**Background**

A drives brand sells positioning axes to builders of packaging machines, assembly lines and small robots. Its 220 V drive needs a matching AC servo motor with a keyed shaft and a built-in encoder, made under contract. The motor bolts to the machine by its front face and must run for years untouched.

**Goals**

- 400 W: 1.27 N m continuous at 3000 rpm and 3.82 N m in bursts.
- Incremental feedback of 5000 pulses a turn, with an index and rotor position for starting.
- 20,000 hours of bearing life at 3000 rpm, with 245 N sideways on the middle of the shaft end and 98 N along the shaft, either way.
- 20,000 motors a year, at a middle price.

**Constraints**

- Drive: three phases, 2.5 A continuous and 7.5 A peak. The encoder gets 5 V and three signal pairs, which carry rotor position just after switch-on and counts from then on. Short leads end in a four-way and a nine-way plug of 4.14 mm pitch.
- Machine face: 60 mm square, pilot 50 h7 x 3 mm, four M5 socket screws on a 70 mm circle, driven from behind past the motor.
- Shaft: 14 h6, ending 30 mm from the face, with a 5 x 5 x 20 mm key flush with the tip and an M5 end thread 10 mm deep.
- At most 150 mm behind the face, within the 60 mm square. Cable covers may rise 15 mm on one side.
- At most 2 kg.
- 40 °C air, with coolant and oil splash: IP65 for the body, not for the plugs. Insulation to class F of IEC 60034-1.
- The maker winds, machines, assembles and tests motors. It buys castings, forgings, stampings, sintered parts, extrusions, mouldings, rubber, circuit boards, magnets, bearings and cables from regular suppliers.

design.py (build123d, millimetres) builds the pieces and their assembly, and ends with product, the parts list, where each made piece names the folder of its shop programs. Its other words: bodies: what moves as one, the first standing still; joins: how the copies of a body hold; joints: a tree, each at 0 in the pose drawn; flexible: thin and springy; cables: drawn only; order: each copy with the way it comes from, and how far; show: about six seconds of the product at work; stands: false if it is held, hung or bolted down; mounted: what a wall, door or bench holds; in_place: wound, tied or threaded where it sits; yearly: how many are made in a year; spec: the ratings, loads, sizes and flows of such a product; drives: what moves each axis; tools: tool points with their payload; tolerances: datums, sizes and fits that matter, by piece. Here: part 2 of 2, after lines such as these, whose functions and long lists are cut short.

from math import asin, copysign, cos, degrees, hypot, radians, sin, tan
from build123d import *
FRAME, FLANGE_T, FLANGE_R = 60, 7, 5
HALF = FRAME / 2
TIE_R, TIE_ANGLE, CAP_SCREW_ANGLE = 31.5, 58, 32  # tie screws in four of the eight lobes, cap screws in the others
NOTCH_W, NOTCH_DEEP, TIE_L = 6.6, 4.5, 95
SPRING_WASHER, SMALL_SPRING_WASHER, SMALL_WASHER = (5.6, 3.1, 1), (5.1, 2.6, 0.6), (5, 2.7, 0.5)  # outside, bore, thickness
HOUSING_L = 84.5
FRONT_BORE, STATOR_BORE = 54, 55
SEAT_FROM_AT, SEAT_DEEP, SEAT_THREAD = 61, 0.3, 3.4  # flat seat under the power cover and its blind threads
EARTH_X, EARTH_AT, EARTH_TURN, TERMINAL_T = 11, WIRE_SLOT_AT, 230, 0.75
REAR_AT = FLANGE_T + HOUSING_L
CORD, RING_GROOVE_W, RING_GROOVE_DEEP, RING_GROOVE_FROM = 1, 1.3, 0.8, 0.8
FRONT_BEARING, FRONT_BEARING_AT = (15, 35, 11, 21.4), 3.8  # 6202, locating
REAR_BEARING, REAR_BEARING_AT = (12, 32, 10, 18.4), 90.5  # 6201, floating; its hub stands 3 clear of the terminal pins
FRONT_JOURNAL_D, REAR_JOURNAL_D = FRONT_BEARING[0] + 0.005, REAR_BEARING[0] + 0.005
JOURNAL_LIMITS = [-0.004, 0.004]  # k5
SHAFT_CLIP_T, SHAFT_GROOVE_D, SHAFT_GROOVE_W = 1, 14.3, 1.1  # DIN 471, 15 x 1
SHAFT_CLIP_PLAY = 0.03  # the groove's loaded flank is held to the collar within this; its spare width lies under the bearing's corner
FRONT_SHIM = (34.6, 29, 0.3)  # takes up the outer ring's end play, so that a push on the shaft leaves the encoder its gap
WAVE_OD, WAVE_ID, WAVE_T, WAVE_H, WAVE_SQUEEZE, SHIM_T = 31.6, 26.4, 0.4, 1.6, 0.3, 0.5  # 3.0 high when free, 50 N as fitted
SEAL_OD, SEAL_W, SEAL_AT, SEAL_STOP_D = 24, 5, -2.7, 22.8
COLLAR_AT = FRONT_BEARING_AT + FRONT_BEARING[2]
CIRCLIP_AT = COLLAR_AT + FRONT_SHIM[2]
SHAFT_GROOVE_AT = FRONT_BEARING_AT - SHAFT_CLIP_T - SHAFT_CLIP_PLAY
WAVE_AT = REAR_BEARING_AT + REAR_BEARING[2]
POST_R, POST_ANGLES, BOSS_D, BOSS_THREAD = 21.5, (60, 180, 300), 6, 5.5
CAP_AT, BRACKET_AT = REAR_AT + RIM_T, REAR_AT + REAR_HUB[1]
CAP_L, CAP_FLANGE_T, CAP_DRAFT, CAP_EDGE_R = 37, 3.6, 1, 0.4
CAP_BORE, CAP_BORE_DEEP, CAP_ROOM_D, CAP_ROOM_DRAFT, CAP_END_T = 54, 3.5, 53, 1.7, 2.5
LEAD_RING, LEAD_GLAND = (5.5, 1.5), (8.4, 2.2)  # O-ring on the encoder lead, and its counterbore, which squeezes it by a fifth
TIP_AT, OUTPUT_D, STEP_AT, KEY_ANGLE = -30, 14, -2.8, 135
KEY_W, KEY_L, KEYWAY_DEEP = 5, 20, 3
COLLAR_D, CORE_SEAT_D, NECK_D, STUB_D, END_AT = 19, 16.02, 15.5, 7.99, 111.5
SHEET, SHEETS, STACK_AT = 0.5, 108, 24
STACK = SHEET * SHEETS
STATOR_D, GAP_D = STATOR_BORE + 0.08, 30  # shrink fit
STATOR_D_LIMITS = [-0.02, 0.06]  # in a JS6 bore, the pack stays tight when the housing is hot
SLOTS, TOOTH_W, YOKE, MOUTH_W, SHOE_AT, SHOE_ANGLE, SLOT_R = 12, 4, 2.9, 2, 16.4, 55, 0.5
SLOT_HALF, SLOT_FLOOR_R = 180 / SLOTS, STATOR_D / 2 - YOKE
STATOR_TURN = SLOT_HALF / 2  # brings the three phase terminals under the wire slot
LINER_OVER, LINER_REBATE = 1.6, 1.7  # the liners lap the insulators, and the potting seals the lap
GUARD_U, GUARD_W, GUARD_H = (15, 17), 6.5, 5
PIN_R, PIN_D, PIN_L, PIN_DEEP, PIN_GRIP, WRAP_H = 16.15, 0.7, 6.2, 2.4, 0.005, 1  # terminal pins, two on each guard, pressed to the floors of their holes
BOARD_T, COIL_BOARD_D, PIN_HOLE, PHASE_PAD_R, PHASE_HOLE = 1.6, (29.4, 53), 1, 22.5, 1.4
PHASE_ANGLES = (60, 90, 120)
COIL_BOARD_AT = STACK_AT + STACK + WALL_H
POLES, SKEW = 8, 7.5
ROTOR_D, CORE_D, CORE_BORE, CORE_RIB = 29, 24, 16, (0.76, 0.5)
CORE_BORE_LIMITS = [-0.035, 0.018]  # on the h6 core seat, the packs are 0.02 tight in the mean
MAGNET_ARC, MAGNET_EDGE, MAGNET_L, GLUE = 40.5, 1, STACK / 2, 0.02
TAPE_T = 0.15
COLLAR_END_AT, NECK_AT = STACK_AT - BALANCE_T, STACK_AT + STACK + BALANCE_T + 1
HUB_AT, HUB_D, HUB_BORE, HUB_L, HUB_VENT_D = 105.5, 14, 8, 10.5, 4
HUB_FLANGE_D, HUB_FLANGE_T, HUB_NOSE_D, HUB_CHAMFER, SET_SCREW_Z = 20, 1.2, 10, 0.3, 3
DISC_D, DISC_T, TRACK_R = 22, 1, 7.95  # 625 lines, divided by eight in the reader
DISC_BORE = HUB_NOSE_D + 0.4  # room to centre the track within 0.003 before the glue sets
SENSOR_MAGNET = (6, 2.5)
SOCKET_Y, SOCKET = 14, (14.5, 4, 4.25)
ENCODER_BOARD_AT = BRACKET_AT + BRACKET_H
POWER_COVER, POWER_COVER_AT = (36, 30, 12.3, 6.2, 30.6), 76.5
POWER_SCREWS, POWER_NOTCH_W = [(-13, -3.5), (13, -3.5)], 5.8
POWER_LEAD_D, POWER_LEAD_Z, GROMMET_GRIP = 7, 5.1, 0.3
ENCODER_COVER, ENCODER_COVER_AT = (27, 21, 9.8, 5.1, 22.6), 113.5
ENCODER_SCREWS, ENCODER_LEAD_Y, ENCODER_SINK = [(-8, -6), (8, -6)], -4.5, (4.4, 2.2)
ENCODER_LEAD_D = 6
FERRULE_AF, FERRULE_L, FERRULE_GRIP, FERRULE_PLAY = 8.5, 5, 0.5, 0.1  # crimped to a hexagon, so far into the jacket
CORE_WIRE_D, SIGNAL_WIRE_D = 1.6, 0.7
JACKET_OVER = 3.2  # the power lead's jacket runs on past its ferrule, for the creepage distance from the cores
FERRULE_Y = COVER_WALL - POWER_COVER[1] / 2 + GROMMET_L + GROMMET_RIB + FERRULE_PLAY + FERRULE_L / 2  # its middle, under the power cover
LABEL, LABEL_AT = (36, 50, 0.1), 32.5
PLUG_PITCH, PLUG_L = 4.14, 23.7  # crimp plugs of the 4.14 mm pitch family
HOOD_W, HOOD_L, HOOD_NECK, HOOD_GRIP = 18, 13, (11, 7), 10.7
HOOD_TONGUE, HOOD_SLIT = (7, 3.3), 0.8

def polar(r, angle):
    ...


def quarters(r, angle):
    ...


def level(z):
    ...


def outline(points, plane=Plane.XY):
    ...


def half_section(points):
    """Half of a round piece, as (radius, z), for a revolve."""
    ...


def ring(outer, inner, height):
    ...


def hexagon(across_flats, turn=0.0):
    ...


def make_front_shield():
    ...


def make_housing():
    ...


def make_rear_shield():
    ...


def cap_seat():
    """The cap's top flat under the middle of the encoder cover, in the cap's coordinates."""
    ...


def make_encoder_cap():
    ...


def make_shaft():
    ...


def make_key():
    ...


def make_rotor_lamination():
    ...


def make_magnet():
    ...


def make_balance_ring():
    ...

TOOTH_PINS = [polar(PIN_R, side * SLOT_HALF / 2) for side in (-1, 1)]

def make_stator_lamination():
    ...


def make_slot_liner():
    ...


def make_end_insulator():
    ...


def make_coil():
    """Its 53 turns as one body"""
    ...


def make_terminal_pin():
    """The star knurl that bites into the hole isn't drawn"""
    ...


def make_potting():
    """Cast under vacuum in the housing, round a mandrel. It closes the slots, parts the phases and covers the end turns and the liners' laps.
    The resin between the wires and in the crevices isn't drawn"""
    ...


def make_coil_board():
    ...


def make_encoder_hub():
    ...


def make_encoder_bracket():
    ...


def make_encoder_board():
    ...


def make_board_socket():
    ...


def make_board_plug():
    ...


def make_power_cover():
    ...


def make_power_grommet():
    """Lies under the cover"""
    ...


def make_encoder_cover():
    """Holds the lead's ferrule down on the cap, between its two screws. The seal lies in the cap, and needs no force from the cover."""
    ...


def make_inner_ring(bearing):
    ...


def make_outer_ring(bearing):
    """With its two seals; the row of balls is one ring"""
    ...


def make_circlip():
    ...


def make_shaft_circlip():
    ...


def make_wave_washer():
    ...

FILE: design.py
def make_shaft_seal():
    """Air side on z = 0, with a dust lip, a ring groove and a sprung main lip."""
    r, out, w = FRONT_BEARING[0] / 2, SEAL_OD / 2, SEAL_W
    with BuildPart() as seal:
        revolve(half_section([(r, 0.5), (r + 0.6, 0.1), (r + 1.4, 0.1), (r + 1.7, 0.7), (r + 2.4, 0.7), (r + 2.7, 0), (out - 0.3, 0), (out, 0.4), (out, w - 0.4), (out - 0.3, w),
                         (out - 1.2, w), (out - 1.2, 1.7), (r + 1.6, 1.7), (r + 1.4, 2.4), (r + 2.1, 3), (r + 2.1, 4), (r + 1.2, w - 0.3), (r, 3.6), (r + 0.8, 1.6), (r, 0.8)]), Axis.Z)
    return seal.part


def make_o_ring(bore):
    """As it sits between its groove and the bore, which squeeze it by a fifth."""
    with BuildPart() as o_ring:
        Torus((bore - RING_GROOVE_DEEP) / 2, CORD / 2)
    return o_ring.part


def make_lead_ring():
    """As it sits between the lead and its counterbore."""
    with BuildPart() as o_ring:
        Torus((ENCODER_LEAD_D + LEAD_GLAND[0]) / 4, LEAD_RING[1] / 2)
    return o_ring.part


def make_ferrule(lead):
    """As crimped on its lead."""
    with BuildPart() as ferrule:
        extrude(hexagon(FERRULE_AF), amount=FERRULE_L)
        Hole((lead - FERRULE_GRIP) / 2)
    return ferrule.part


def make_spring_washer(outside, bore, thickness):
    """Pressed flat under its screw."""
    with BuildPart() as washer:
        add(ring(outside, bore, thickness))
        with Locations(Location((outside / 2, 0, thickness / 2), (30, 0, 0))):
            Box(outside, 0.2, 4 * thickness, mode=Mode.SUBTRACT)
    return washer.part


def shank(d, length):
    c = 0.12 * d
    return [(0, -length), (d / 2 - c, -length), (d / 2, c - length), (d / 2, 0)]


def make_socket_screw(d, length, head, key):
    with BuildPart() as screw:
        revolve(half_section([*shank(d, length), (head / 2, 0), (head / 2, 0.9 * d), (head / 2 - 0.1 * d, d), (0, d)]), Axis.Z)
        with BuildSketch(level(d)):
            RegularPolygon(key / 2, 6, major_radius=False)
        extrude(amount=-0.55 * d, mode=Mode.SUBTRACT)
    return screw.part


def make_pan_screw(d, length, head, high):
    with BuildPart() as screw:
        revolve(half_section([*shank(d, length), (head / 2, 0), (head / 2, high), (0, high)]), Axis.Z)
        fillet(screw.edges().group_by(Axis.Z)[-1], 0.5 * high)
        with BuildSketch(level(high)):
            Rectangle(0.55 * head, 0.12 * head)
            Rectangle(0.12 * head, 0.55 * head)
        extrude(amount=-0.6 * high, mode=Mode.SUBTRACT)
    return screw.part


def make_set_screw():
    with BuildPart() as screw:
        revolve(half_section([*shank(3, 4), (0, 0)]), Axis.Z)
        with BuildSketch():
            RegularPolygon(1.5 / 2, 6, major_radius=False)
        extrude(amount=-1.5, mode=Mode.SUBTRACT)
    return screw.part


def make_sensor_magnet():
    with BuildPart() as magnet:
        Cylinder(SENSOR_MAGNET[0] / 2, SENSOR_MAGNET[1], align=(Align.CENTER, Align.CENTER, Align.MIN))
        chamfer(magnet.edges().filter_by(GeomType.CIRCLE), 0.2)
    return magnet.part


def make_earth_terminal():
    with BuildPart() as terminal:
        with BuildSketch():
            Circle(5.7 / 2)
            Rectangle(4.8, 2.8, align=(Align.MIN, Align.CENTER))
            Circle(3.2 / 2, mode=Mode.SUBTRACT)
        extrude(amount=TERMINAL_T)
        with BuildSketch(Plane.YZ.offset(4.2)):
            with Locations((0, 1.65)):
                Circle(1.65)
                Circle(0.9, mode=Mode.SUBTRACT)
        extrude(amount=3.5)
    return terminal.part


def make_label():
    with BuildPart() as label:
        with BuildSketch():
            RectangleRounded(LABEL[0], LABEL[1], 2)
        extrude(amount=LABEL[2])
    return label.part


def plug_width(rows):
    return rows * PLUG_PITCH + 1.5


def make_plug(rows):
    """A square plug of rows x rows ways: wires enter at z = 0, and the latch keys it."""
    w = plug_width(rows)
    with BuildPart() as plug:
        with BuildSketch():
            RectangleRounded(w, w, 0.8)
        extrude(amount=PLUG_L)
        with BuildSketch(level(PLUG_L)):
            with GridLocations(PLUG_PITCH, PLUG_PITCH, rows, rows):
                Circle(1.6)
        extrude(amount=-10, mode=Mode.SUBTRACT)
        extrude(outline([(w / 2, 13), (w / 2 + 2.2, 13), (w / 2 + 2.2, 19), (w / 2 + 1, PLUG_L), (w / 2 + 1, 15), (w / 2, 15)], Plane.XZ), amount=1.7, both=True)
    return plug.part


def make_plug_hood():
    """Clips over the wire end of the nine-way plug, which starts at z = 0."""
    neck, neck_l = HOOD_NECK
    back, w = HOOD_GRIP - HOOD_L, plug_width(3)
    with BuildPart() as hood:
        with BuildSketch(level(back)):
            RectangleRounded(HOOD_W, HOOD_W, 1)
        extrude(amount=HOOD_L)
        with BuildSketch(level(back)):
            RectangleRounded(neck, neck, 3)
        extrude(amount=-neck_l)
        with BuildSketch():
            RectangleRounded(w, w, 0.8)
        extrude(amount=HOOD_GRIP, mode=Mode.SUBTRACT)
        with Locations((0, 0, HOOD_GRIP)):
            Box(2 * HOOD_W, 7, 8, mode=Mode.SUBTRACT)
            Box(7, 2 * HOOD_W, 8, mode=Mode.SUBTRACT)
        # slits round the two tongues that hold the plug
        with BuildSketch(Plane.XZ):
            Rectangle(HOOD_TONGUE[0] + 2 * HOOD_SLIT, HOOD_TONGUE[1] + HOOD_SLIT, align=(Align.CENTER, Align.MIN))
            Rectangle(*HOOD_TONGUE, align=(Align.CENTER, Align.MIN), mode=Mode.SUBTRACT)
        extrude(amount=HOOD_W, both=True, mode=Mode.SUBTRACT)
        Hole(ENCODER_LEAD_D / 2)
    return hood.part


# ---------------------------------------------------------------- places

def at(station, turn=0.0):
    """On the motor's axis."""
    return Plane((0, station, HALF), x_dir=(-1, 0, 0), z_dir=(0, 1, 0)).location * Rot(0, 0, turn)


def point(place, x=0.0, y=0.0, z=0.0):
    return [round(v, 3) for v in (place * Pos(x, y, z)).position]


def way(place, x=0.0, y=0.0, z=0.0):
    return [round(v, 4) for v in (place * Pos(x, y, z)).position - place.position]


FLIP = Rot(180, 0, 0)
SEAT_Z = FRAME - SEAT_DEEP
LEAD_Z = SEAT_Z + POWER_LEAD_Z
POWER_PLACE = Pos(0, POWER_COVER_AT, SEAT_Z)
ENCODER_PLACE = at(CAP_AT) * cap_seat().location
EARTH_PLACE = Pos(EARTH_X, EARTH_AT, SEAT_Z) * Rot(0, 0, EARTH_TURN)
SOCKET_PLACE = at(ENCODER_BOARD_AT + BOARD_T) * Pos(0, SOCKET_Y) * Rot(0, 0, 180)
POWER_PLUG_PLACE = Plane((-44, 150, plug_width(2) / 2), x_dir=(0, 0, 1), z_dir=(0, 1, 0)).location
ENCODER_PLUG_PLACE = Plane((-19.4, 141.2, 63.6), x_dir=(0, 0, -1), z_dir=(*polar(1, 57), 0)).location * Rot(0, 0, -45)
MARKER_PLACE = Plane((4.4, 82.5, 78.5), z_dir=(-0.62, 0.62, -0.48)).location
MAGNET_PLACES = [at(STACK_AT + MAGNET_L * row, KEY_ANGLE + SKEW * (row - 0.5) + 360 / POLES * k) for row in (0, 1) for k in range(POLES)]
PACK_PLACES = [at(STACK_AT + MAGNET_L, KEY_ANGLE) * FLIP, at(STACK_AT + MAGNET_L, KEY_ANGLE)]  # back to back
RING_MIDDLE = RING_GROOVE_FROM + RING_GROOVE_W / 2
# What the heads of the screws bear on, under their washers
TIE_SEATS = [at(NOTCH_DEEP) * Pos(p) * FLIP for p in quarters(TIE_R, TIE_ANGLE)]
CAP_SEATS = [at(CAP_AT + CAP_FLANGE_T) * Pos(p) for p in quarters(TIE_R, CAP_SCREW_ANGLE)]
EARTH_SEAT = EARTH_PLACE * Pos(0, 0, TERMINAL_T)
BOARD_SEATS = [at(ENCODER_BOARD_AT + BOARD_T) * Pos(polar(POST_R, a)) for a in POST_ANGLES]
POWER_SEATS = [POWER_PLACE * Pos(x, y, POWER_COVER[3]) for x, y in POWER_SCREWS]
ON_WASHER, ON_SMALL_WASHERS = Pos(0, 0, SPRING_WASHER[2]), Pos(0, 0, SMALL_WASHER[2] + SMALL_SPRING_WASHER[2])

if __name__ == "__main__":
    stator_sheet, rotor_sheet_, magnet, coil, liner = make_stator_lamination(), make_rotor_lamination(), make_magnet(), make_coil(), make_slot_liner()
    insulator, balance, washer, o_ring = make_end_insulator(), make_balance_ring(), make_spring_washer(*SPRING_WASHER), make_o_ring(FRONT_BORE)
    small_washer, small_spring_washer, pin = ring(*SMALL_WASHER), make_spring_washer(*SMALL_SPRING_WASHER), make_terminal_pin()
    tie_screw, cap_screw = make_socket_screw(3, TIE_L, 5.5, 2.5), make_socket_screw(3, 8, 5.5, 2.5)
    board_screw, power_screw, encoder_screw = make_pan_screw(2.5, 20, 5, 2.1), make_pan_screw(2.5, 10, 5, 2.1), make_pan_screw(2, 10, 4, 1.6)
    teeth = [STATOR_TURN + 360 / SLOTS * k for k in range(SLOTS)]
    assembly = Compound(children=[
        at(0) * make_front_shield(),  # Front shield-1
        at(FLANGE_T) * make_housing(),  # Housing-1
        at(REAR_AT) * make_rear_shield(),  # Rear shield-1
        at(CAP_AT) * make_encoder_cap(),  # Encoder cap-1
        *[seat * washer for seat in (*TIE_SEATS, *CAP_SEATS, EARTH_SEAT)],  # Spring washer
        *[seat * small_washer for seat in (*BOARD_SEATS, *POWER_SEATS)],  # Small washer
        *[seat * Pos(0, 0, SMALL_WASHER[2]) * small_spring_washer for seat in (*BOARD_SEATS, *POWER_SEATS)],  # Small spring washer
        *[seat * ON_WASHER * tie_screw for seat in TIE_SEATS],  # Tie screw
        *[seat * ON_WASHER * cap_screw for seat in CAP_SEATS],  # Cap screw
        at(FLANGE_T + RING_MIDDLE) * o_ring,  # Spigot ring-1
        at(CAP_AT + RING_MIDDLE) * o_ring,  # Spigot ring-2
        at(REAR_AT - RING_MIDDLE) * make_o_ring(STATOR_BORE),  # Rear ring-1
        at(SEAL_AT) * make_shaft_seal(),  # Shaft seal-1
        at(FRONT_BEARING_AT) * make_outer_ring(FRONT_BEARING),  # Front bearing outer-1
        at(FRONT_BEARING_AT) * make_inner_ring(FRONT_BEARING),  # Front bearing inner-1
        at(COLLAR_AT) * ring(*FRONT_SHIM),  # Front shim-1
        at(CIRCLIP_AT) * make_circlip(),  # Bore circlip-1
        at(FRONT_BEARING_AT - SHAFT_CLIP_T) * make_shaft_circlip(),  # Shaft circlip-1
        at(REAR_BEARING_AT) * make_outer_ring(REAR_BEARING),  # Rear bearing outer-1
        at(REAR_BEARING_AT) * make_inner_ring(REAR_BEARING),  # Rear bearing inner-1
        at(WAVE_AT - WAVE_SQUEEZE / 2) * make_wave_washer(),  # Wave washer-1
        at(WAVE_AT + WAVE_H) * ring(WAVE_OD, 25, SHIM_T),  # Shim-1
        at(0, KEY_ANGLE) * make_shaft(),  # Shaft-1
        at(TIP_AT, KEY_ANGLE) * Pos(OUTPUT_D / 2 - KEYWAY_DEEP, 0, 0) * make_key(),  # Key-1
        *[at(s, KEY_ANGLE) * balance for s in (COLLAR_END_AT, STACK_AT + STACK)],  # Balance ring
        *[place * Pos(0, 0, SHEET * k) * rotor_sheet_ for place in PACK_PLACES for k in range(SHEETS // 2)],  # Rotor lamination
        *[place * magnet for place in MAGNET_PLACES],  # Magnet
        at(STACK_AT) * ring(ROTOR_D + 2 * TAPE_T, ROTOR_D, STACK),  # Magnet tape-1
        *[at(STACK_AT + SHEET * k, STATOR_TURN) * stator_sheet for k in range(SHEETS)],  # Stator lamination
        *[at(STACK_AT - LINER_OVER, a + SLOT_HALF) * liner for a in teeth],  # Slot liner
        at(STACK_AT, STATOR_TURN) * FLIP * insulator,  # End insulator-1
        at(STACK_AT + STACK, STATOR_TURN) * insulator,  # End insulator-2
        *[at(STACK_AT + STACK + GUARD_H - PIN_DEEP, a) * Pos(p) * pin for a in teeth for p in TOOTH_PINS],  # Terminal pin
        *[at(STACK_AT, a) * coil for a in teeth],  # Coil
        at(STACK_AT, STATOR_TURN) * make_potting(),  # Potting-1
        at(COIL_BOARD_AT) * make_coil_board(),  # Coil board-1
        at(BRACKET_AT) * make_encoder_bracket(),  # Encoder bracket-1
        at(HUB_AT, KEY_ANGLE) * make_encoder_hub(),  # Encoder hub-1
        at(HUB_AT + SET_SCREW_Z, KEY_ANGLE) * Pos(STUB_D / 2 + 4, 0, 0) * Rot(0, 90, 0) * make_set_screw(),  # Set screw-1
        at(HUB_AT + HUB_L - DISC_T) * ring(DISC_D, DISC_BORE, DISC_T),  # Code disc-1
        at(HUB_AT + HUB_L - SENSOR_MAGNET[1]) * make_sensor_magnet(),  # Sensor magnet-1
        at(ENCODER_BOARD_AT) * make_encoder_board(),  # Encoder board-1
        *[seat * ON_SMALL_WASHERS * board_screw for seat in BOARD_SEATS],  # Board screw
        SOCKET_PLACE * make_board_socket(),  # Board socket-1
        SOCKET_PLACE * make_board_plug(),  # Board plug-1
        EARTH_PLACE * make_earth_terminal(),  # Earth terminal-1
        EARTH_SEAT * ON_WASHER * make_pan_screw(3, 5, 5.6, 2.4),  # Earth screw-1
        POWER_PLACE * make_power_grommet(),  # Power grommet-1
        POWER_PLACE * make_power_cover(),  # Power cover-1
        *[seat * ON_SMALL_WASHERS * power_screw for seat in POWER_SEATS],  # Power cover screw
        POWER_PLACE * Pos(0, FERRULE_Y - FERRULE_L / 2, POWER_LEAD_Z) * Rot(-90, 0, 30) * make_ferrule(POWER_LEAD_D),  # Power ferrule-1
        ENCODER_PLACE * Pos(0, ENCODER_LEAD_Y, -LEAD_GLAND[1] / 2) * make_lead_ring(),  # Lead ring-1
        ENCODER_PLACE * make_encoder_cover(),  # Encoder cover-1
        *[ENCODER_PLACE * Pos(x, y, ENCODER_COVER[2] - ENCODER_SINK[1]) * encoder_screw for x, y in ENCODER_SCREWS],  # Encoder cover screw
        ENCODER_PLACE * Pos(0, ENCODER_LEAD_Y) * make_ferrule(ENCODER_LEAD_D),  # Encoder ferrule-1
        Pos(0, LABEL_AT, FRAME) * make_label(),  # Label-1
        MARKER_PLACE * ring(POWER_LEAD_D + 0.8, POWER_LEAD_D, 5),  # Lead marker-1
        POWER_PLUG_PLACE * make_plug(2),  # Power plug-1
        ENCODER_PLUG_PLACE * make_plug(3),  # Encoder plug-1
        ENCODER_PLUG_PLACE * make_plug_hood(),  # Plug hood-1
    ])


def copies(name, count):
    return [f"{name}-{k + 1}" for k in range(count)]


def one_by_one(names, come_from, travel):
    return [{"put": [name], "from": come_from, "travel": travel} for name in names]


def pack(sheets, come_from):
    """The die stacks these, one a stroke."""
    return [{"put": sheets[:1]}, *one_by_one(sheets[1:], come_from, 2)]


def cable(d, finish, *through):
    return {"d": d, "finish": finish, "through": [["frame", *stop] for stop in through]}


REAR, FRONT, UP, DOWN = [0, 1, 0], [0, -1, 0], [0, 0, 1], [0, 0, -1]
STATOR_SHEETS, ROTOR_SHEETS = copies("Stator lamination", SHEETS), copies("Rotor lamination", SHEETS)
MAGNETS, COILS, LINERS = copies("Magnet", 2 * POLES), copies("Coil", SLOTS), copies("Slot liner", SLOTS)
ROTOR_PACKS, PINS = (ROTOR_SHEETS[:SHEETS // 2], ROTOR_SHEETS[SHEETS // 2:]), copies("Terminal pin", 2 * SLOTS)
JACKET_END_AT = POWER_COVER_AT + FERRULE_Y + FERRULE_L / 2 + JACKET_OVER
PHASE_COLOURS, IN_JACKET = ("red plastic", "blue plastic", "white plastic"), 1.2
WASHERS, SMALL_WASHERS, SMALL_SPRING_WASHERS = copies("Spring washer", 9), copies("Small washer", 5), copies("Small spring washer", 5)
PAD_AT, LOOP_AT, CAP_WALL = COIL_BOARD_AT + BOARD_T, CAP_AT + CAP_L - CAP_END_T - 2, 3.5

POWER_LEAD = cable(POWER_LEAD_D, "black rubber",
                   ([0, JACKET_END_AT, LEAD_Z], FRONT), ([0, 58, LEAD_Z], FRONT), ([0, 34, 64.2], FRONT), ([6, 14, 69], [0.6, -0.3, 0.7]), ([13.5, 20, 82], [0.25, 0.7, 0.6]),
                   ([16.5, 43, 90.5], [0.1, 1, 0.25]), ([17.5, 64, 91.3], [0, 1, -0.2]), (point(MARKER_PLACE), way(MARKER_PLACE, z=1)), (point(MARKER_PLACE, z=5), way(MARKER_PLACE, z=1)),
                   ([-16, 93, 75], [-1, 0.25, -0.1]), ([-42, 102, 48], [-0.2, 0.25, -1]), ([-44, 122, 11], [0, 1, -0.7]), (point(POWER_PLUG_PLACE), REAR))
# U, V and W drop through the rubber-lined slot and are soldered in the coil board
PHASE_CORES = [cable(CORE_WIRE_D, colour, ([IN_JACKET * x, JACKET_END_AT, LEAD_Z + IN_JACKET * z], REAR), ([3 * side, 82.5, LEAD_Z + 0.7], [0.3 * side, 1, -0.3]),
                     ([3.8 * side, PAD_AT + 0.3, SEAT_Z], [0.1 * side, 0.3, -1]), ([5.2 * side, PAD_AT + 1, HALF + 26.5 - 1.5 * abs(side)], [0.7 * side, 0.1, -1]),
                     (point(at(PAD_AT + 1.2), *polar(PHASE_PAD_R, a)), [0.5 * side, -1, -0.5]), (point(at(PAD_AT), *polar(PHASE_PAD_R, a)), FRONT))
               for colour, (x, z), a, side in zip(PHASE_COLOURS, ((-1, -1), (1, 1), (1, -1)), PHASE_ANGLES, (-1, 0, 1))]
# The earth core lies in a loop, with some 36 mm to spare: it is the last to be strained
EARTH_CORE = cable(CORE_WIRE_D, "#9acd32 plastic", ([-IN_JACKET, JACKET_END_AT, LEAD_Z + IN_JACKET], REAR), ([-3, 83, SEAT_Z + 8.8], [-0.4, 1, 0.1]), ([-9, 87.5, SEAT_Z + 8], [-1, 0, -0.3]),
                   ([-13.8, 83, SEAT_Z + 5], [0, -1, -0.4]), ([-9, 79, SEAT_Z + 2.6], [1, -0.1, -0.1]), ([2, 78.4, SEAT_Z + 2.35], [1, 0, 0]),
                   (point(EARTH_PLACE, 7.7, 0, 1.65), way(EARTH_PLACE, -1)))
ENCODER_LEAD = cable(ENCODER_LEAD_D, "black rubber",
                     (point(ENCODER_PLACE, 0, ENCODER_LEAD_Y, -CAP_WALL), way(ENCODER_PLACE, z=1)), (point(ENCODER_PLACE, 0, ENCODER_LEAD_Y, ENCODER_COVER[2]), way(ENCODER_PLACE, z=1)),
                     ([-9, 92, 85], [-0.4, -1, 0]), ([-14, 67, 82], [-0.3, -1, -0.1]), ([-27, 49, 79], [-0.8, -0.6, -0.15]), ([-56, 49, 74], [-0.7, 0.7, -0.15]),
                     ([-55, 87, 69], [0.3, 1, -0.1]), ([-44, 111, 66.5], [0.55, 0.8, -0.1]),
                     (point(ENCODER_PLUG_PLACE, z=HOOD_GRIP - HOOD_L - HOOD_NECK[1]), way(ENCODER_PLUG_PLACE, z=1)), (point(ENCODER_PLUG_PLACE), way(ENCODER_PLUG_PLACE, z=1)))

# The jacket ends in the cap's wall. The cores are 80 long, enough to plug them in with the cap held aside; their loop then lies behind the board
ENCODER_CORES = [cable(SIGNAL_WIRE_D, f"{colour} plastic", (point(ENCODER_PLACE, 0.5 * k, ENCODER_LEAD_Y + 0.6 * (-1) ** k, -CAP_WALL), DOWN),
                       ([0.8 * k, ENCODER_COVER_AT, HALF + 22.6], REAR), ([0.8 * k, LOOP_AT - 5, HALF + 22.6], REAR), ([1.0 * k, LOOP_AT, HALF + 17.6], DOWN), ([1.25 * k, LOOP_AT, HALF - 8], DOWN),
                       ([1.25 * k, LOOP_AT - 4, HALF - 12], FRONT), (point(SOCKET_PLACE, 1.25 * k, SOCKET_Y + 8, SOCKET[2] / 2), UP), (point(SOCKET_PLACE, 1.25 * k, SOCKET[1] / 2 + 1.8, SOCKET[2] / 2), UP))
                 for k, colour in zip(range(-4, 5), ("red", "black", "blue", "grey", "green", "brown", "yellow", "orange", "white"))]

product = {
    "name": "AC servo motor, 60 mm flange, 400 W",
    "yearly": 20000,
    "pieces": {
        "Front shield": {"folder": "front_shield", "material": "aluminium A380", "finish": "black paint"},
        "Housing": {"folder": "housing", "material": "aluminium 6063-T6", "finish": "#2b2c2e anodised"},
        "Rear shield": {"folder": "rear_shield", "material": "aluminium A380", "finish": "black paint"},
        "Encoder cap": {"folder": "encoder_cap", "material": "aluminium A380", "finish": "black paint"},
        "Shaft": {"folder": "shaft", "material": "steel C45", "finish": "bright steel"},
        "Stator lamination": {"folder": "stator_lamination", "material": "electrical steel M400-50A", "finish": "grey steel"},
        "Rotor lamination": {"folder": "rotor_lamination", "material": "electrical steel M400-50A", "finish": "grey steel"},
        "Balance ring": {"folder": "balance_ring", "material": "brass C260", "finish": "brass"},
        "End insulator": {"folder": "end_insulator", "material": "PBT-GF30 V0", "finish": "black plastic"},
        "Coil board": {"folder": "coil_board", "material": "FR4", "finish": "green plastic"},
        "Encoder hub": {"folder": "encoder_hub", "material": "aluminium 6061-T6", "finish": "aluminium"},
        "Encoder bracket": {"folder": "encoder_bracket", "material": "PBT-GF30", "finish": "black plastic"},
        "Encoder board": {"folder": "encoder_board", "material": "FR4", "finish": "green plastic"},
        "Power cover": {"folder": "power_cover", "material": "PA6-GF30 V0", "finish": "black plastic"},
        "Encoder cover": {"folder": "encoder_cover", "material": "PA6-GF30 V0", "finish": "black plastic"},
        "Power grommet": {"folder": "power_grommet", "material": "rubber NBR", "finish": "black rubber"},
        "Coil": {"bought": "enamelled copper winding wire 0.5 mm, class F, 53 turns, 2.5 A", "material": "copper", "finish": "copper", "grams": 12.8},
        "Slot liner": {"bought": "slot insulation film, polyester laminate 0.2 mm, class F, on the roll", "material": "PET", "finish": "white plastic", "grams": 0.5, "flexible": True},
        "Potting": {"bought": "epoxy potting resin, mineral filled, class F, 20 kV/mm", "material": "epoxy resin", "finish": "#3a3026 plastic", "grams": 40},
        "Terminal pin": {"bought": "coil former terminal pin 0.7 x 6.2, star knurled, tinned", "material": "phosphor bronze", "finish": "tin", "grams": 0.02},
        "Magnet": {"bought": "neodymium arc magnet N42SH, 27 x 9 x 2.5, nickel plated", "material": "neodymium", "finish": "nickel", "grams": 3.6},
        "Magnet tape": {"bought": "glass fibre banding tape 0.15 mm, resin bonded", "material": "glass fibre", "finish": "#d8c690 plastic", "grams": 1.4},
        "Key": {"bought": "parallel key 5 x 5 x 20, one end round, steel C45", "material": "steel C45", "finish": "steel", "grams": 3.8},
        "Front bearing outer": {"bought": "ball bearing 6202-2RS C3, 15 x 35 x 11", "material": "bearing steel 100Cr6", "finish": "steel", "grams": 33},
        "Front bearing inner": {"bought": "ball bearing 6202-2RS C3, 15 x 35 x 11", "material": "bearing steel 100Cr6", "finish": "steel", "grams": 12},
        "Rear bearing outer": {"bought": "ball bearing 6201-2RS C3, 12 x 32 x 10", "material": "bearing steel 100Cr6", "finish": "steel", "grams": 28},
        "Rear bearing inner": {"bought": "ball bearing 6201-2RS C3, 12 x 32 x 10", "material": "bearing steel 100Cr6", "finish": "steel", "grams": 9},
        "Shaft circlip": {"bought": "shaft circlip DIN 471 15 x 1, groove 14.3 x 1.1", "material": "spring steel", "finish": "blackened spring steel", "grams": 0.7, "flexible": True},
        "Bore circlip": {"bought": "bore circlip DIN 472 35 x 1.5, groove 37 x 1.6", "material": "spring steel", "finish": "blackened spring steel", "grams": 3.3, "flexible": True},
        "Wave washer": {"bought": "wave spring washer for bearing 6201, 31.6 x 26.4 x 0.4, 50 N", "material": "spring steel", "finish": "bright steel", "grams": 0.7, "flexible": True},
        "Shim": {"bought": "bearing shim ring 25 x 31.6 x 0.5, steel", "material": "steel", "finish": "steel", "grams": 1.2},
        "Front shim": {"bought": "bearing shim ring 29 x 34.6 x 0.3, steel", "material": "steel", "finish": "steel", "grams": 0.7},  # stocked from 0.2 to 0.7 thick, in steps of 0.05
        "Shaft seal": {"bought": "rotary shaft seal 15 x 24 x 5, type AS, nbr", "material": "rubber NBR", "finish": "black rubber", "grams": 3},
        "Spigot ring": {"bought": "ORING 52x1", "material": "rubber NBR"},
        "Rear ring": {"bought": "ORING 53x1", "material": "rubber NBR"},
        "Lead ring": {"bought": "ORING 5.5x1.5", "material": "rubber NBR"},
        "Tie screw": {"bought": "extra long socket cap screw M3 x 95, steel 8.8", "material": "steel", "finish": "blackened steel", "grams": 5.7,
                      "threads": [{"male": True, "d": 3, "pitch": 0.5, "from": [0, 0, 18 - TIE_L], "to": [0, 0, -TIE_L]}]},
        "Spring washer": {"bought": "spring lock washer M3, DIN 7980, square section, 3.1 x 5.6 x 1", "material": "spring steel", "finish": "blackened steel", "grams": 0.1},
        "Small spring washer": {"bought": "spring lock washer M2.5, DIN 127 B, 2.6 x 5.1 x 0.6", "material": "spring steel", "finish": "blackened steel", "grams": 0.07},
        "Small washer": {"bought": "small washer for M2.5, 2.7 x 5 x 0.5", "material": "steel", "finish": "blackened steel", "grams": 0.05},
        "Cap screw": {"bought": "ISO4762 M3x8", "finish": "blackened steel"},
        "Board screw": {"bought": "ISO7045 M2.5x20"},
        "Power cover screw": {"bought": "ISO7045 M2.5x10", "finish": "blackened steel"},
        "Encoder cover screw": {"bought": "ISO7045 M2x10"},  # with thread lock
        "Earth screw": {"bought": "ISO7045 M3x5"},
        "Set screw": {"bought": "ISO4026 M3x4"},  # with thread lock
        "Earth terminal": {"bought": "bare crimp ring terminal M3, 0.5-1.5 mm2", "material": "copper, tinned", "finish": "tin", "grams": 0.4},
        "Code disc": {"bought": "reflective glass code disc 22 x 10.4 x 1, 625 lines and index", "material": "glass", "finish": "chrome", "grams": 0.7},
        "Sensor magnet": {"bought": "MAGNET 6x2.5"},  # magnetised across its diameter
        "Board socket": {"bought": "board socket JST GH, 9 ways, side entry, 1 A", "material": "PA6", "finish": "white plastic", "grams": 0.3},
        "Board plug": {"bought": "crimp plug JST GH, 9 ways, 1 A", "material": "PBT", "finish": "white plastic", "grams": 0.2},
        "Power ferrule": {"bought": "hexagon crimp ferrule for 7 mm cable, 8.5 across flats", "material": "brass", "finish": "brass", "grams": 1.2},
        "Encoder ferrule": {"bought": "hexagon crimp ferrule for 6 mm cable, 8.5 across flats", "material": "brass", "finish": "brass", "grams": 1.6},
        "Lead marker": {"bought": "cable marker sleeve for 7 mm cable", "material": "PVC", "finish": "#e0b830 plastic", "grams": 0.1},
        "Power plug": {"bought": "crimp plug, 4 ways, 4.14 mm pitch, 600 V 9 A", "material": "PA6", "finish": "#f6f3e2 plastic", "grams": 3},
        "Encoder plug": {"bought": "crimp plug with hood, 9 ways, 4.14 mm pitch", "material": "PA6", "finish": "#f6f3e2 plastic", "grams": 6},
        "Plug hood": {"bought": "crimp plug with hood, 9 ways, 4.14 mm pitch", "material": "PA6", "finish": "black plastic", "grams": 3},
        "Label": {"bought": "self-adhesive rating label 50 x 36, polyester", "material": "PET", "finish": "#c9cdd6 plastic", "grams": 0.3},
    },
    "bodies": {
        "frame": ["Housing-1"],
        "rotor": ["Shaft-1", "Key-1", "Shaft circlip-1", "Front bearing inner-1", "Rear bearing inner-1", *copies("Balance ring", 2), *ROTOR_SHEETS, *MAGNETS, "Magnet tape-1",
                  "Encoder hub-1", "Set screw-1", "Code disc-1", "Sensor magnet-1"],
    },
    "joins": [
        *[[sheet, "Housing-1", "press"] for sheet in STATOR_SHEETS],
        *[[a, b, "press"] for sheets in (STATOR_SHEETS, *ROTOR_PACKS) for a, b in zip(sheets, sheets[1:])],  # by their dimples
        *[[piece, "Shaft-1", "press"] for piece in (*ROTOR_SHEETS, *copies("Balance ring", 2), "Front bearing inner-1", "Rear bearing inner-1", "Key-1")],
        # each magnet is glued along its back to 54 rotor sheets
        *[[magnet, other, "glue"] for k, magnet in enumerate(MAGNETS) for other in (f"Balance ring-{1 + k // POLES}", "Magnet tape-1")],
        ["End insulator-1", STATOR_SHEETS[0], "glue"], ["End insulator-2", STATOR_SHEETS[-1], "glue"],  # by the potting resin
        *[["Potting-1", insulator, "glue"] for insulator in copies("End insulator", 2)],
        *[[coil, insulator, "tie"] for coil in COILS for insulator in copies("End insulator", 2)],
        *[[pin, other, how] for k, pin in enumerate(PINS) for other, how in (("End insulator-2", "press"), (COILS[k // 2], "solder"), ("Coil board-1", "solder"))],
        ["Front bearing outer-1", "Front shield-1", "press"], ["Shaft seal-1", "Front shield-1", "press"],
        ["Code disc-1", "Encoder hub-1", "glue"], ["Sensor magnet-1", "Encoder hub-1", "glue"],
        ["Board socket-1", "Encoder board-1", "solder"], ["Board plug-1", "Board socket-1", "press"],  # the plug latches in its socket
        ["Label-1", "Housing-1", "glue"],
    ],
    "joints": [{"name": "shaft", "type": "hinge", "on": "frame", "moves": "rotor", "at": [0, FRONT_BEARING_AT, HALF], "axis": FRONT}],
    # All twelve coils drive all sixteen magnets: 1.34 N m at 2.5 A and 3.82 at 7.5 A, with hot magnets. One of each is named
    "drives": [{"joint": "shaft", "by": ["Coil-1", "Magnet-1"], "rated": 1.27, "peak": 3.82, "speed": 18000, "brake": False}],
    # The payload is the rated side load of 245 N on the middle of the shaft end
    "tools": [{"on": "Shaft-1", "at": [0, TIP_AT / 2, HALF], "payload_kg": 25}],
    # Motor rail: three phases from the drive, 220 V, 2.5 A rated and 7.5 A peak; power plug, 4 x 0.75 mm2 lead, coil board, terminal pins, twelve coils in star.
    # Earth: fourth core of the power lead to the ring terminal on the housing's bare seat.
    # Encoder rail: 5 V, 0.15 A from the drive; encoder plug, nine-core lead, board socket. The pairs A, B and Z go to the drive's encoder input.
    # The drive, its fuses, overload trip, contactor and stop input stand in the cabinet. The motor has no brake and no fan.
    "cables": [POWER_LEAD, *PHASE_CORES, EARTH_CORE, ENCODER_LEAD, *ENCODER_CORES],
    "order": [
        {"group": "stator pack", "steps": pack(STATOR_SHEETS, REAR)},
        {"group": "front pack", "steps": pack(ROTOR_PACKS[0], FRONT)},
        {"group": "rear pack", "steps": pack(ROTOR_PACKS[1], REAR)},
        {"group": "pinned insulator", "steps": [{"put": ["End insulator-2"]}, {"put": PINS, "from": REAR, "travel": 5}]},
        {"group": "stator", "steps": [
            {"put": ["@stator pack"]},
            {"put": ["End insulator-1"], "from": FRONT, "travel": 10},
            {"put": LINERS, "from": REAR, "travel": 60},
            {"put": ["@pinned insulator"], "from": REAR, "travel": 10},
            {"put": COILS, "in_place": "wound"}]},  # the needle wraps both ends of each coil round their pins, which are then dip soldered
        {"group": "wound housing", "steps": [
            {"put": ["Housing-1"]},
            {"put": ["@stator"], "from": REAR, "travel": 80},  # on a mandrel whose fin stands in a slot's mouth and clocks it
            {"put": ["Potting-1"], "in_place": "poured"},
            {"put": ["Coil board-1"], "from": REAR, "travel": 15},
            # The power lead comes with grommet, ferrule and earth terminal on it; its phases are soldered through the housing's open end
            {"put": ["Power grommet-1"], "from": UP, "travel": 10},
            {"put": ["Earth terminal-1", "Power ferrule-1"], "from": UP, "travel": 15},
            *one_by_one([WASHERS[8], "Earth screw-1", "Power cover-1"], UP, 15),
            {"put": SMALL_WASHERS[3:], "from": UP, "travel": 10}, {"put": SMALL_SPRING_WASHERS[3:], "from": UP, "travel": 10},
            {"put": copies("Power cover screw", 2), "from": UP, "travel": 20}]},
        {"group": "rotor", "steps": [
            {"put": ["Shaft-1"]}, *one_by_one(["Balance ring-1", "@front pack", "@rear pack"], REAR, 95),
            *[{"put": [name], "from": way(place, 1), "travel": 8} for name, place in zip(MAGNETS, MAGNET_PLACES)],
            {"put": ["Balance ring-2"], "from": REAR, "travel": 35},
            {"put": ["Magnet tape-1"], "in_place": "wound"}]},
        {"group": "rear end", "steps": [
            {"put": ["Rear shield-1"]}, {"put": ["Rear ring-1"], "from": FRONT, "travel": 10}, {"put": ["Spigot ring-2"], "from": REAR, "travel": 10},
            *one_by_one(["Shim-1", "Wave washer-1"], FRONT, 15)]},
        # The hub is clamped by its set screw on a master stub, and the disc's track is centred on that under a microscope, with its index over the screw
        {"group": "encoder wheel", "steps": [{"put": ["Encoder hub-1"]}, {"put": ["Code disc-1", "Sensor magnet-1"], "from": REAR, "travel": 5}]},
        {"group": "reader", "steps": [{"put": ["Encoder board-1"]}, {"put": ["Board socket-1"], "from": REAR, "travel": 5}]},
        # The encoder lead goes through cover, ring and cap with bare contacts, which are then clicked into the board plug
        {"group": "cap", "steps": [
            {"put": ["Encoder cap-1"]}, *one_by_one(["Lead ring-1", "Encoder ferrule-1", "Encoder cover-1"], way(ENCODER_PLACE, z=1), 15),
            {"put": copies("Encoder cover screw", 2), "from": way(ENCODER_PLACE, z=1), "travel": 20}]},
        {"put": ["Front shield-1"]},
        {"put": ["Front bearing outer-1", "Front bearing inner-1"], "from": REAR, "travel": 20},
        # With the outer ring on its shoulder, the room up to the groove's rear flank is gauged: the shim is the thickest that lets the circlip in, and leaves 0.05 at most
        {"put": ["Front shim-1"], "from": REAR, "travel": 10},
        {"put": ["Bore circlip-1"], "from": REAR, "travel": 10},
        {"put": ["Spigot ring-1"], "from": REAR, "travel": 12},
        {"put": ["@rotor"], "from": REAR, "travel": 55},
        {"put": ["Shaft circlip-1"], "from": FRONT, "travel": 35},
        {"put": ["@wound housing"], "from": REAR, "travel": 110},
        {"put": ["Rear bearing outer-1", "Rear bearing inner-1"], "from": REAR, "travel": 25},
        {"put": ["@rear end"], "from": REAR, "travel": 25},
        {"put": WASHERS[:4], "from": FRONT, "travel": 10},
        {"put": copies("Tie screw", 4), "from": FRONT, "travel": 100},
        {"put": ["Shaft seal-1"], "from": FRONT, "travel": 35},
        # Direct current from U to V holds the rotor on a pole, and the hub is turned until its index faces the reader's place.
        # A depth gauge on the bracket's seat, zeroed on this motor's bracket and reader, holds the disc at its gap within 0.03 while the hub is locked
        {"put": ["@encoder wheel"], "from": REAR, "travel": 15},
        {"put": ["Set screw-1"], "from": way(at(0, KEY_ANGLE), 1), "travel": 30},
        {"put": ["Encoder bracket-1"], "from": REAR, "travel": 20},
        {"put": ["@reader"], "from": REAR, "travel": 10},
        {"put": SMALL_WASHERS[:3], "from": REAR, "travel": 5}, {"put": SMALL_SPRING_WASHERS[:3], "from": REAR, "travel": 5},
        # The shaft is spun and the bracket turned in its slots until Z meets the induced voltage's zero; the screws lock it, and U, V and W are programmed to match
        {"put": copies("Board screw", 3), "from": REAR, "travel": 25},
        {"put": ["Board plug-1"], "from": DOWN, "travel": 7},
        {"put": ["@cap"], "from": REAR, "travel": 35},
        {"put": WASHERS[4:8], "from": REAR, "travel": 40},
        {"put": copies("Cap screw", 4), "from": REAR, "travel": 45},
        {"put": ["Key-1"], "from": way(at(0, KEY_ANGLE), 1), "travel": 10},
        # Marker and outer plugs come on their leads
        {"put": ["Label-1", "Lead marker-1", "Power plug-1"], "from": UP, "travel": 20},
        {"put": ["Encoder plug-1", "Plug hood-1"], "from": UP, "travel": 20},
    ],
    "show": [{"move": {"shaft": 90}, "seconds": 0.8}, {"move": {"shaft": 180}, "seconds": 0.8}, {"move": {"shaft": -180}, "seconds": 1.4},
             {"move": {"shaft": 1440}, "seconds": 3, "steady": True}],
    "tolerances": {"Housing": {"features": [{"at": [0, 0, HOUSING_L / 2], "d": STATOR_BORE, "size": "JS6"}]},
                   "Shaft": {"features": [{"at": [FRONT_JOURNAL_D / 2, 0, (FRONT_BEARING_AT + COLLAR_AT) / 2], "size": JOURNAL_LIMITS},
                                          {"at": [REAR_JOURNAL_D / 2, 0, (REAR_BEARING_AT + WAVE_AT) / 2], "size": JOURNAL_LIMITS},
                                          {"at": [(SHAFT_GROOVE_D + FRONT_JOURNAL_D) / 4, 0, SHAFT_GROOVE_AT], "place": SHAFT_CLIP_PLAY}]},
                   "Stator lamination": {"features": [{"at": [*polar(STATOR_D / 2, SLOT_HALF), SHEET / 2], "size": STATOR_D_LIMITS}]},
                   "Rotor lamination": {"features": [{"at": [0, 0, SHEET / 2], "d": CORE_BORE, "size": CORE_BORE_LIMITS}]}},
    "stands": False,
    "mounted": ["Front shield-1"],
    # The 220 V are the drive's output, not the mains, and IP65 holds for the body, not for the two plugs
    "spec": {"grams": 1700, "volts": 220, "watts": 400, "ip": 65,
             "mates": [["Front shield-1", "PCD 70"], ["Shaft-1", "M5"]],
             "loads": [{"on": "Shaft-1", "newtons": 245, "way": DOWN, "at": [0, TIP_AT / 2, HALF]}, {"on": "Shaft-1", "newtons": 98, "way": REAR, "at": [0, TIP_AT, HALF]},
                       {"joint": "shaft", "newton_metres": 3.82}]},
}
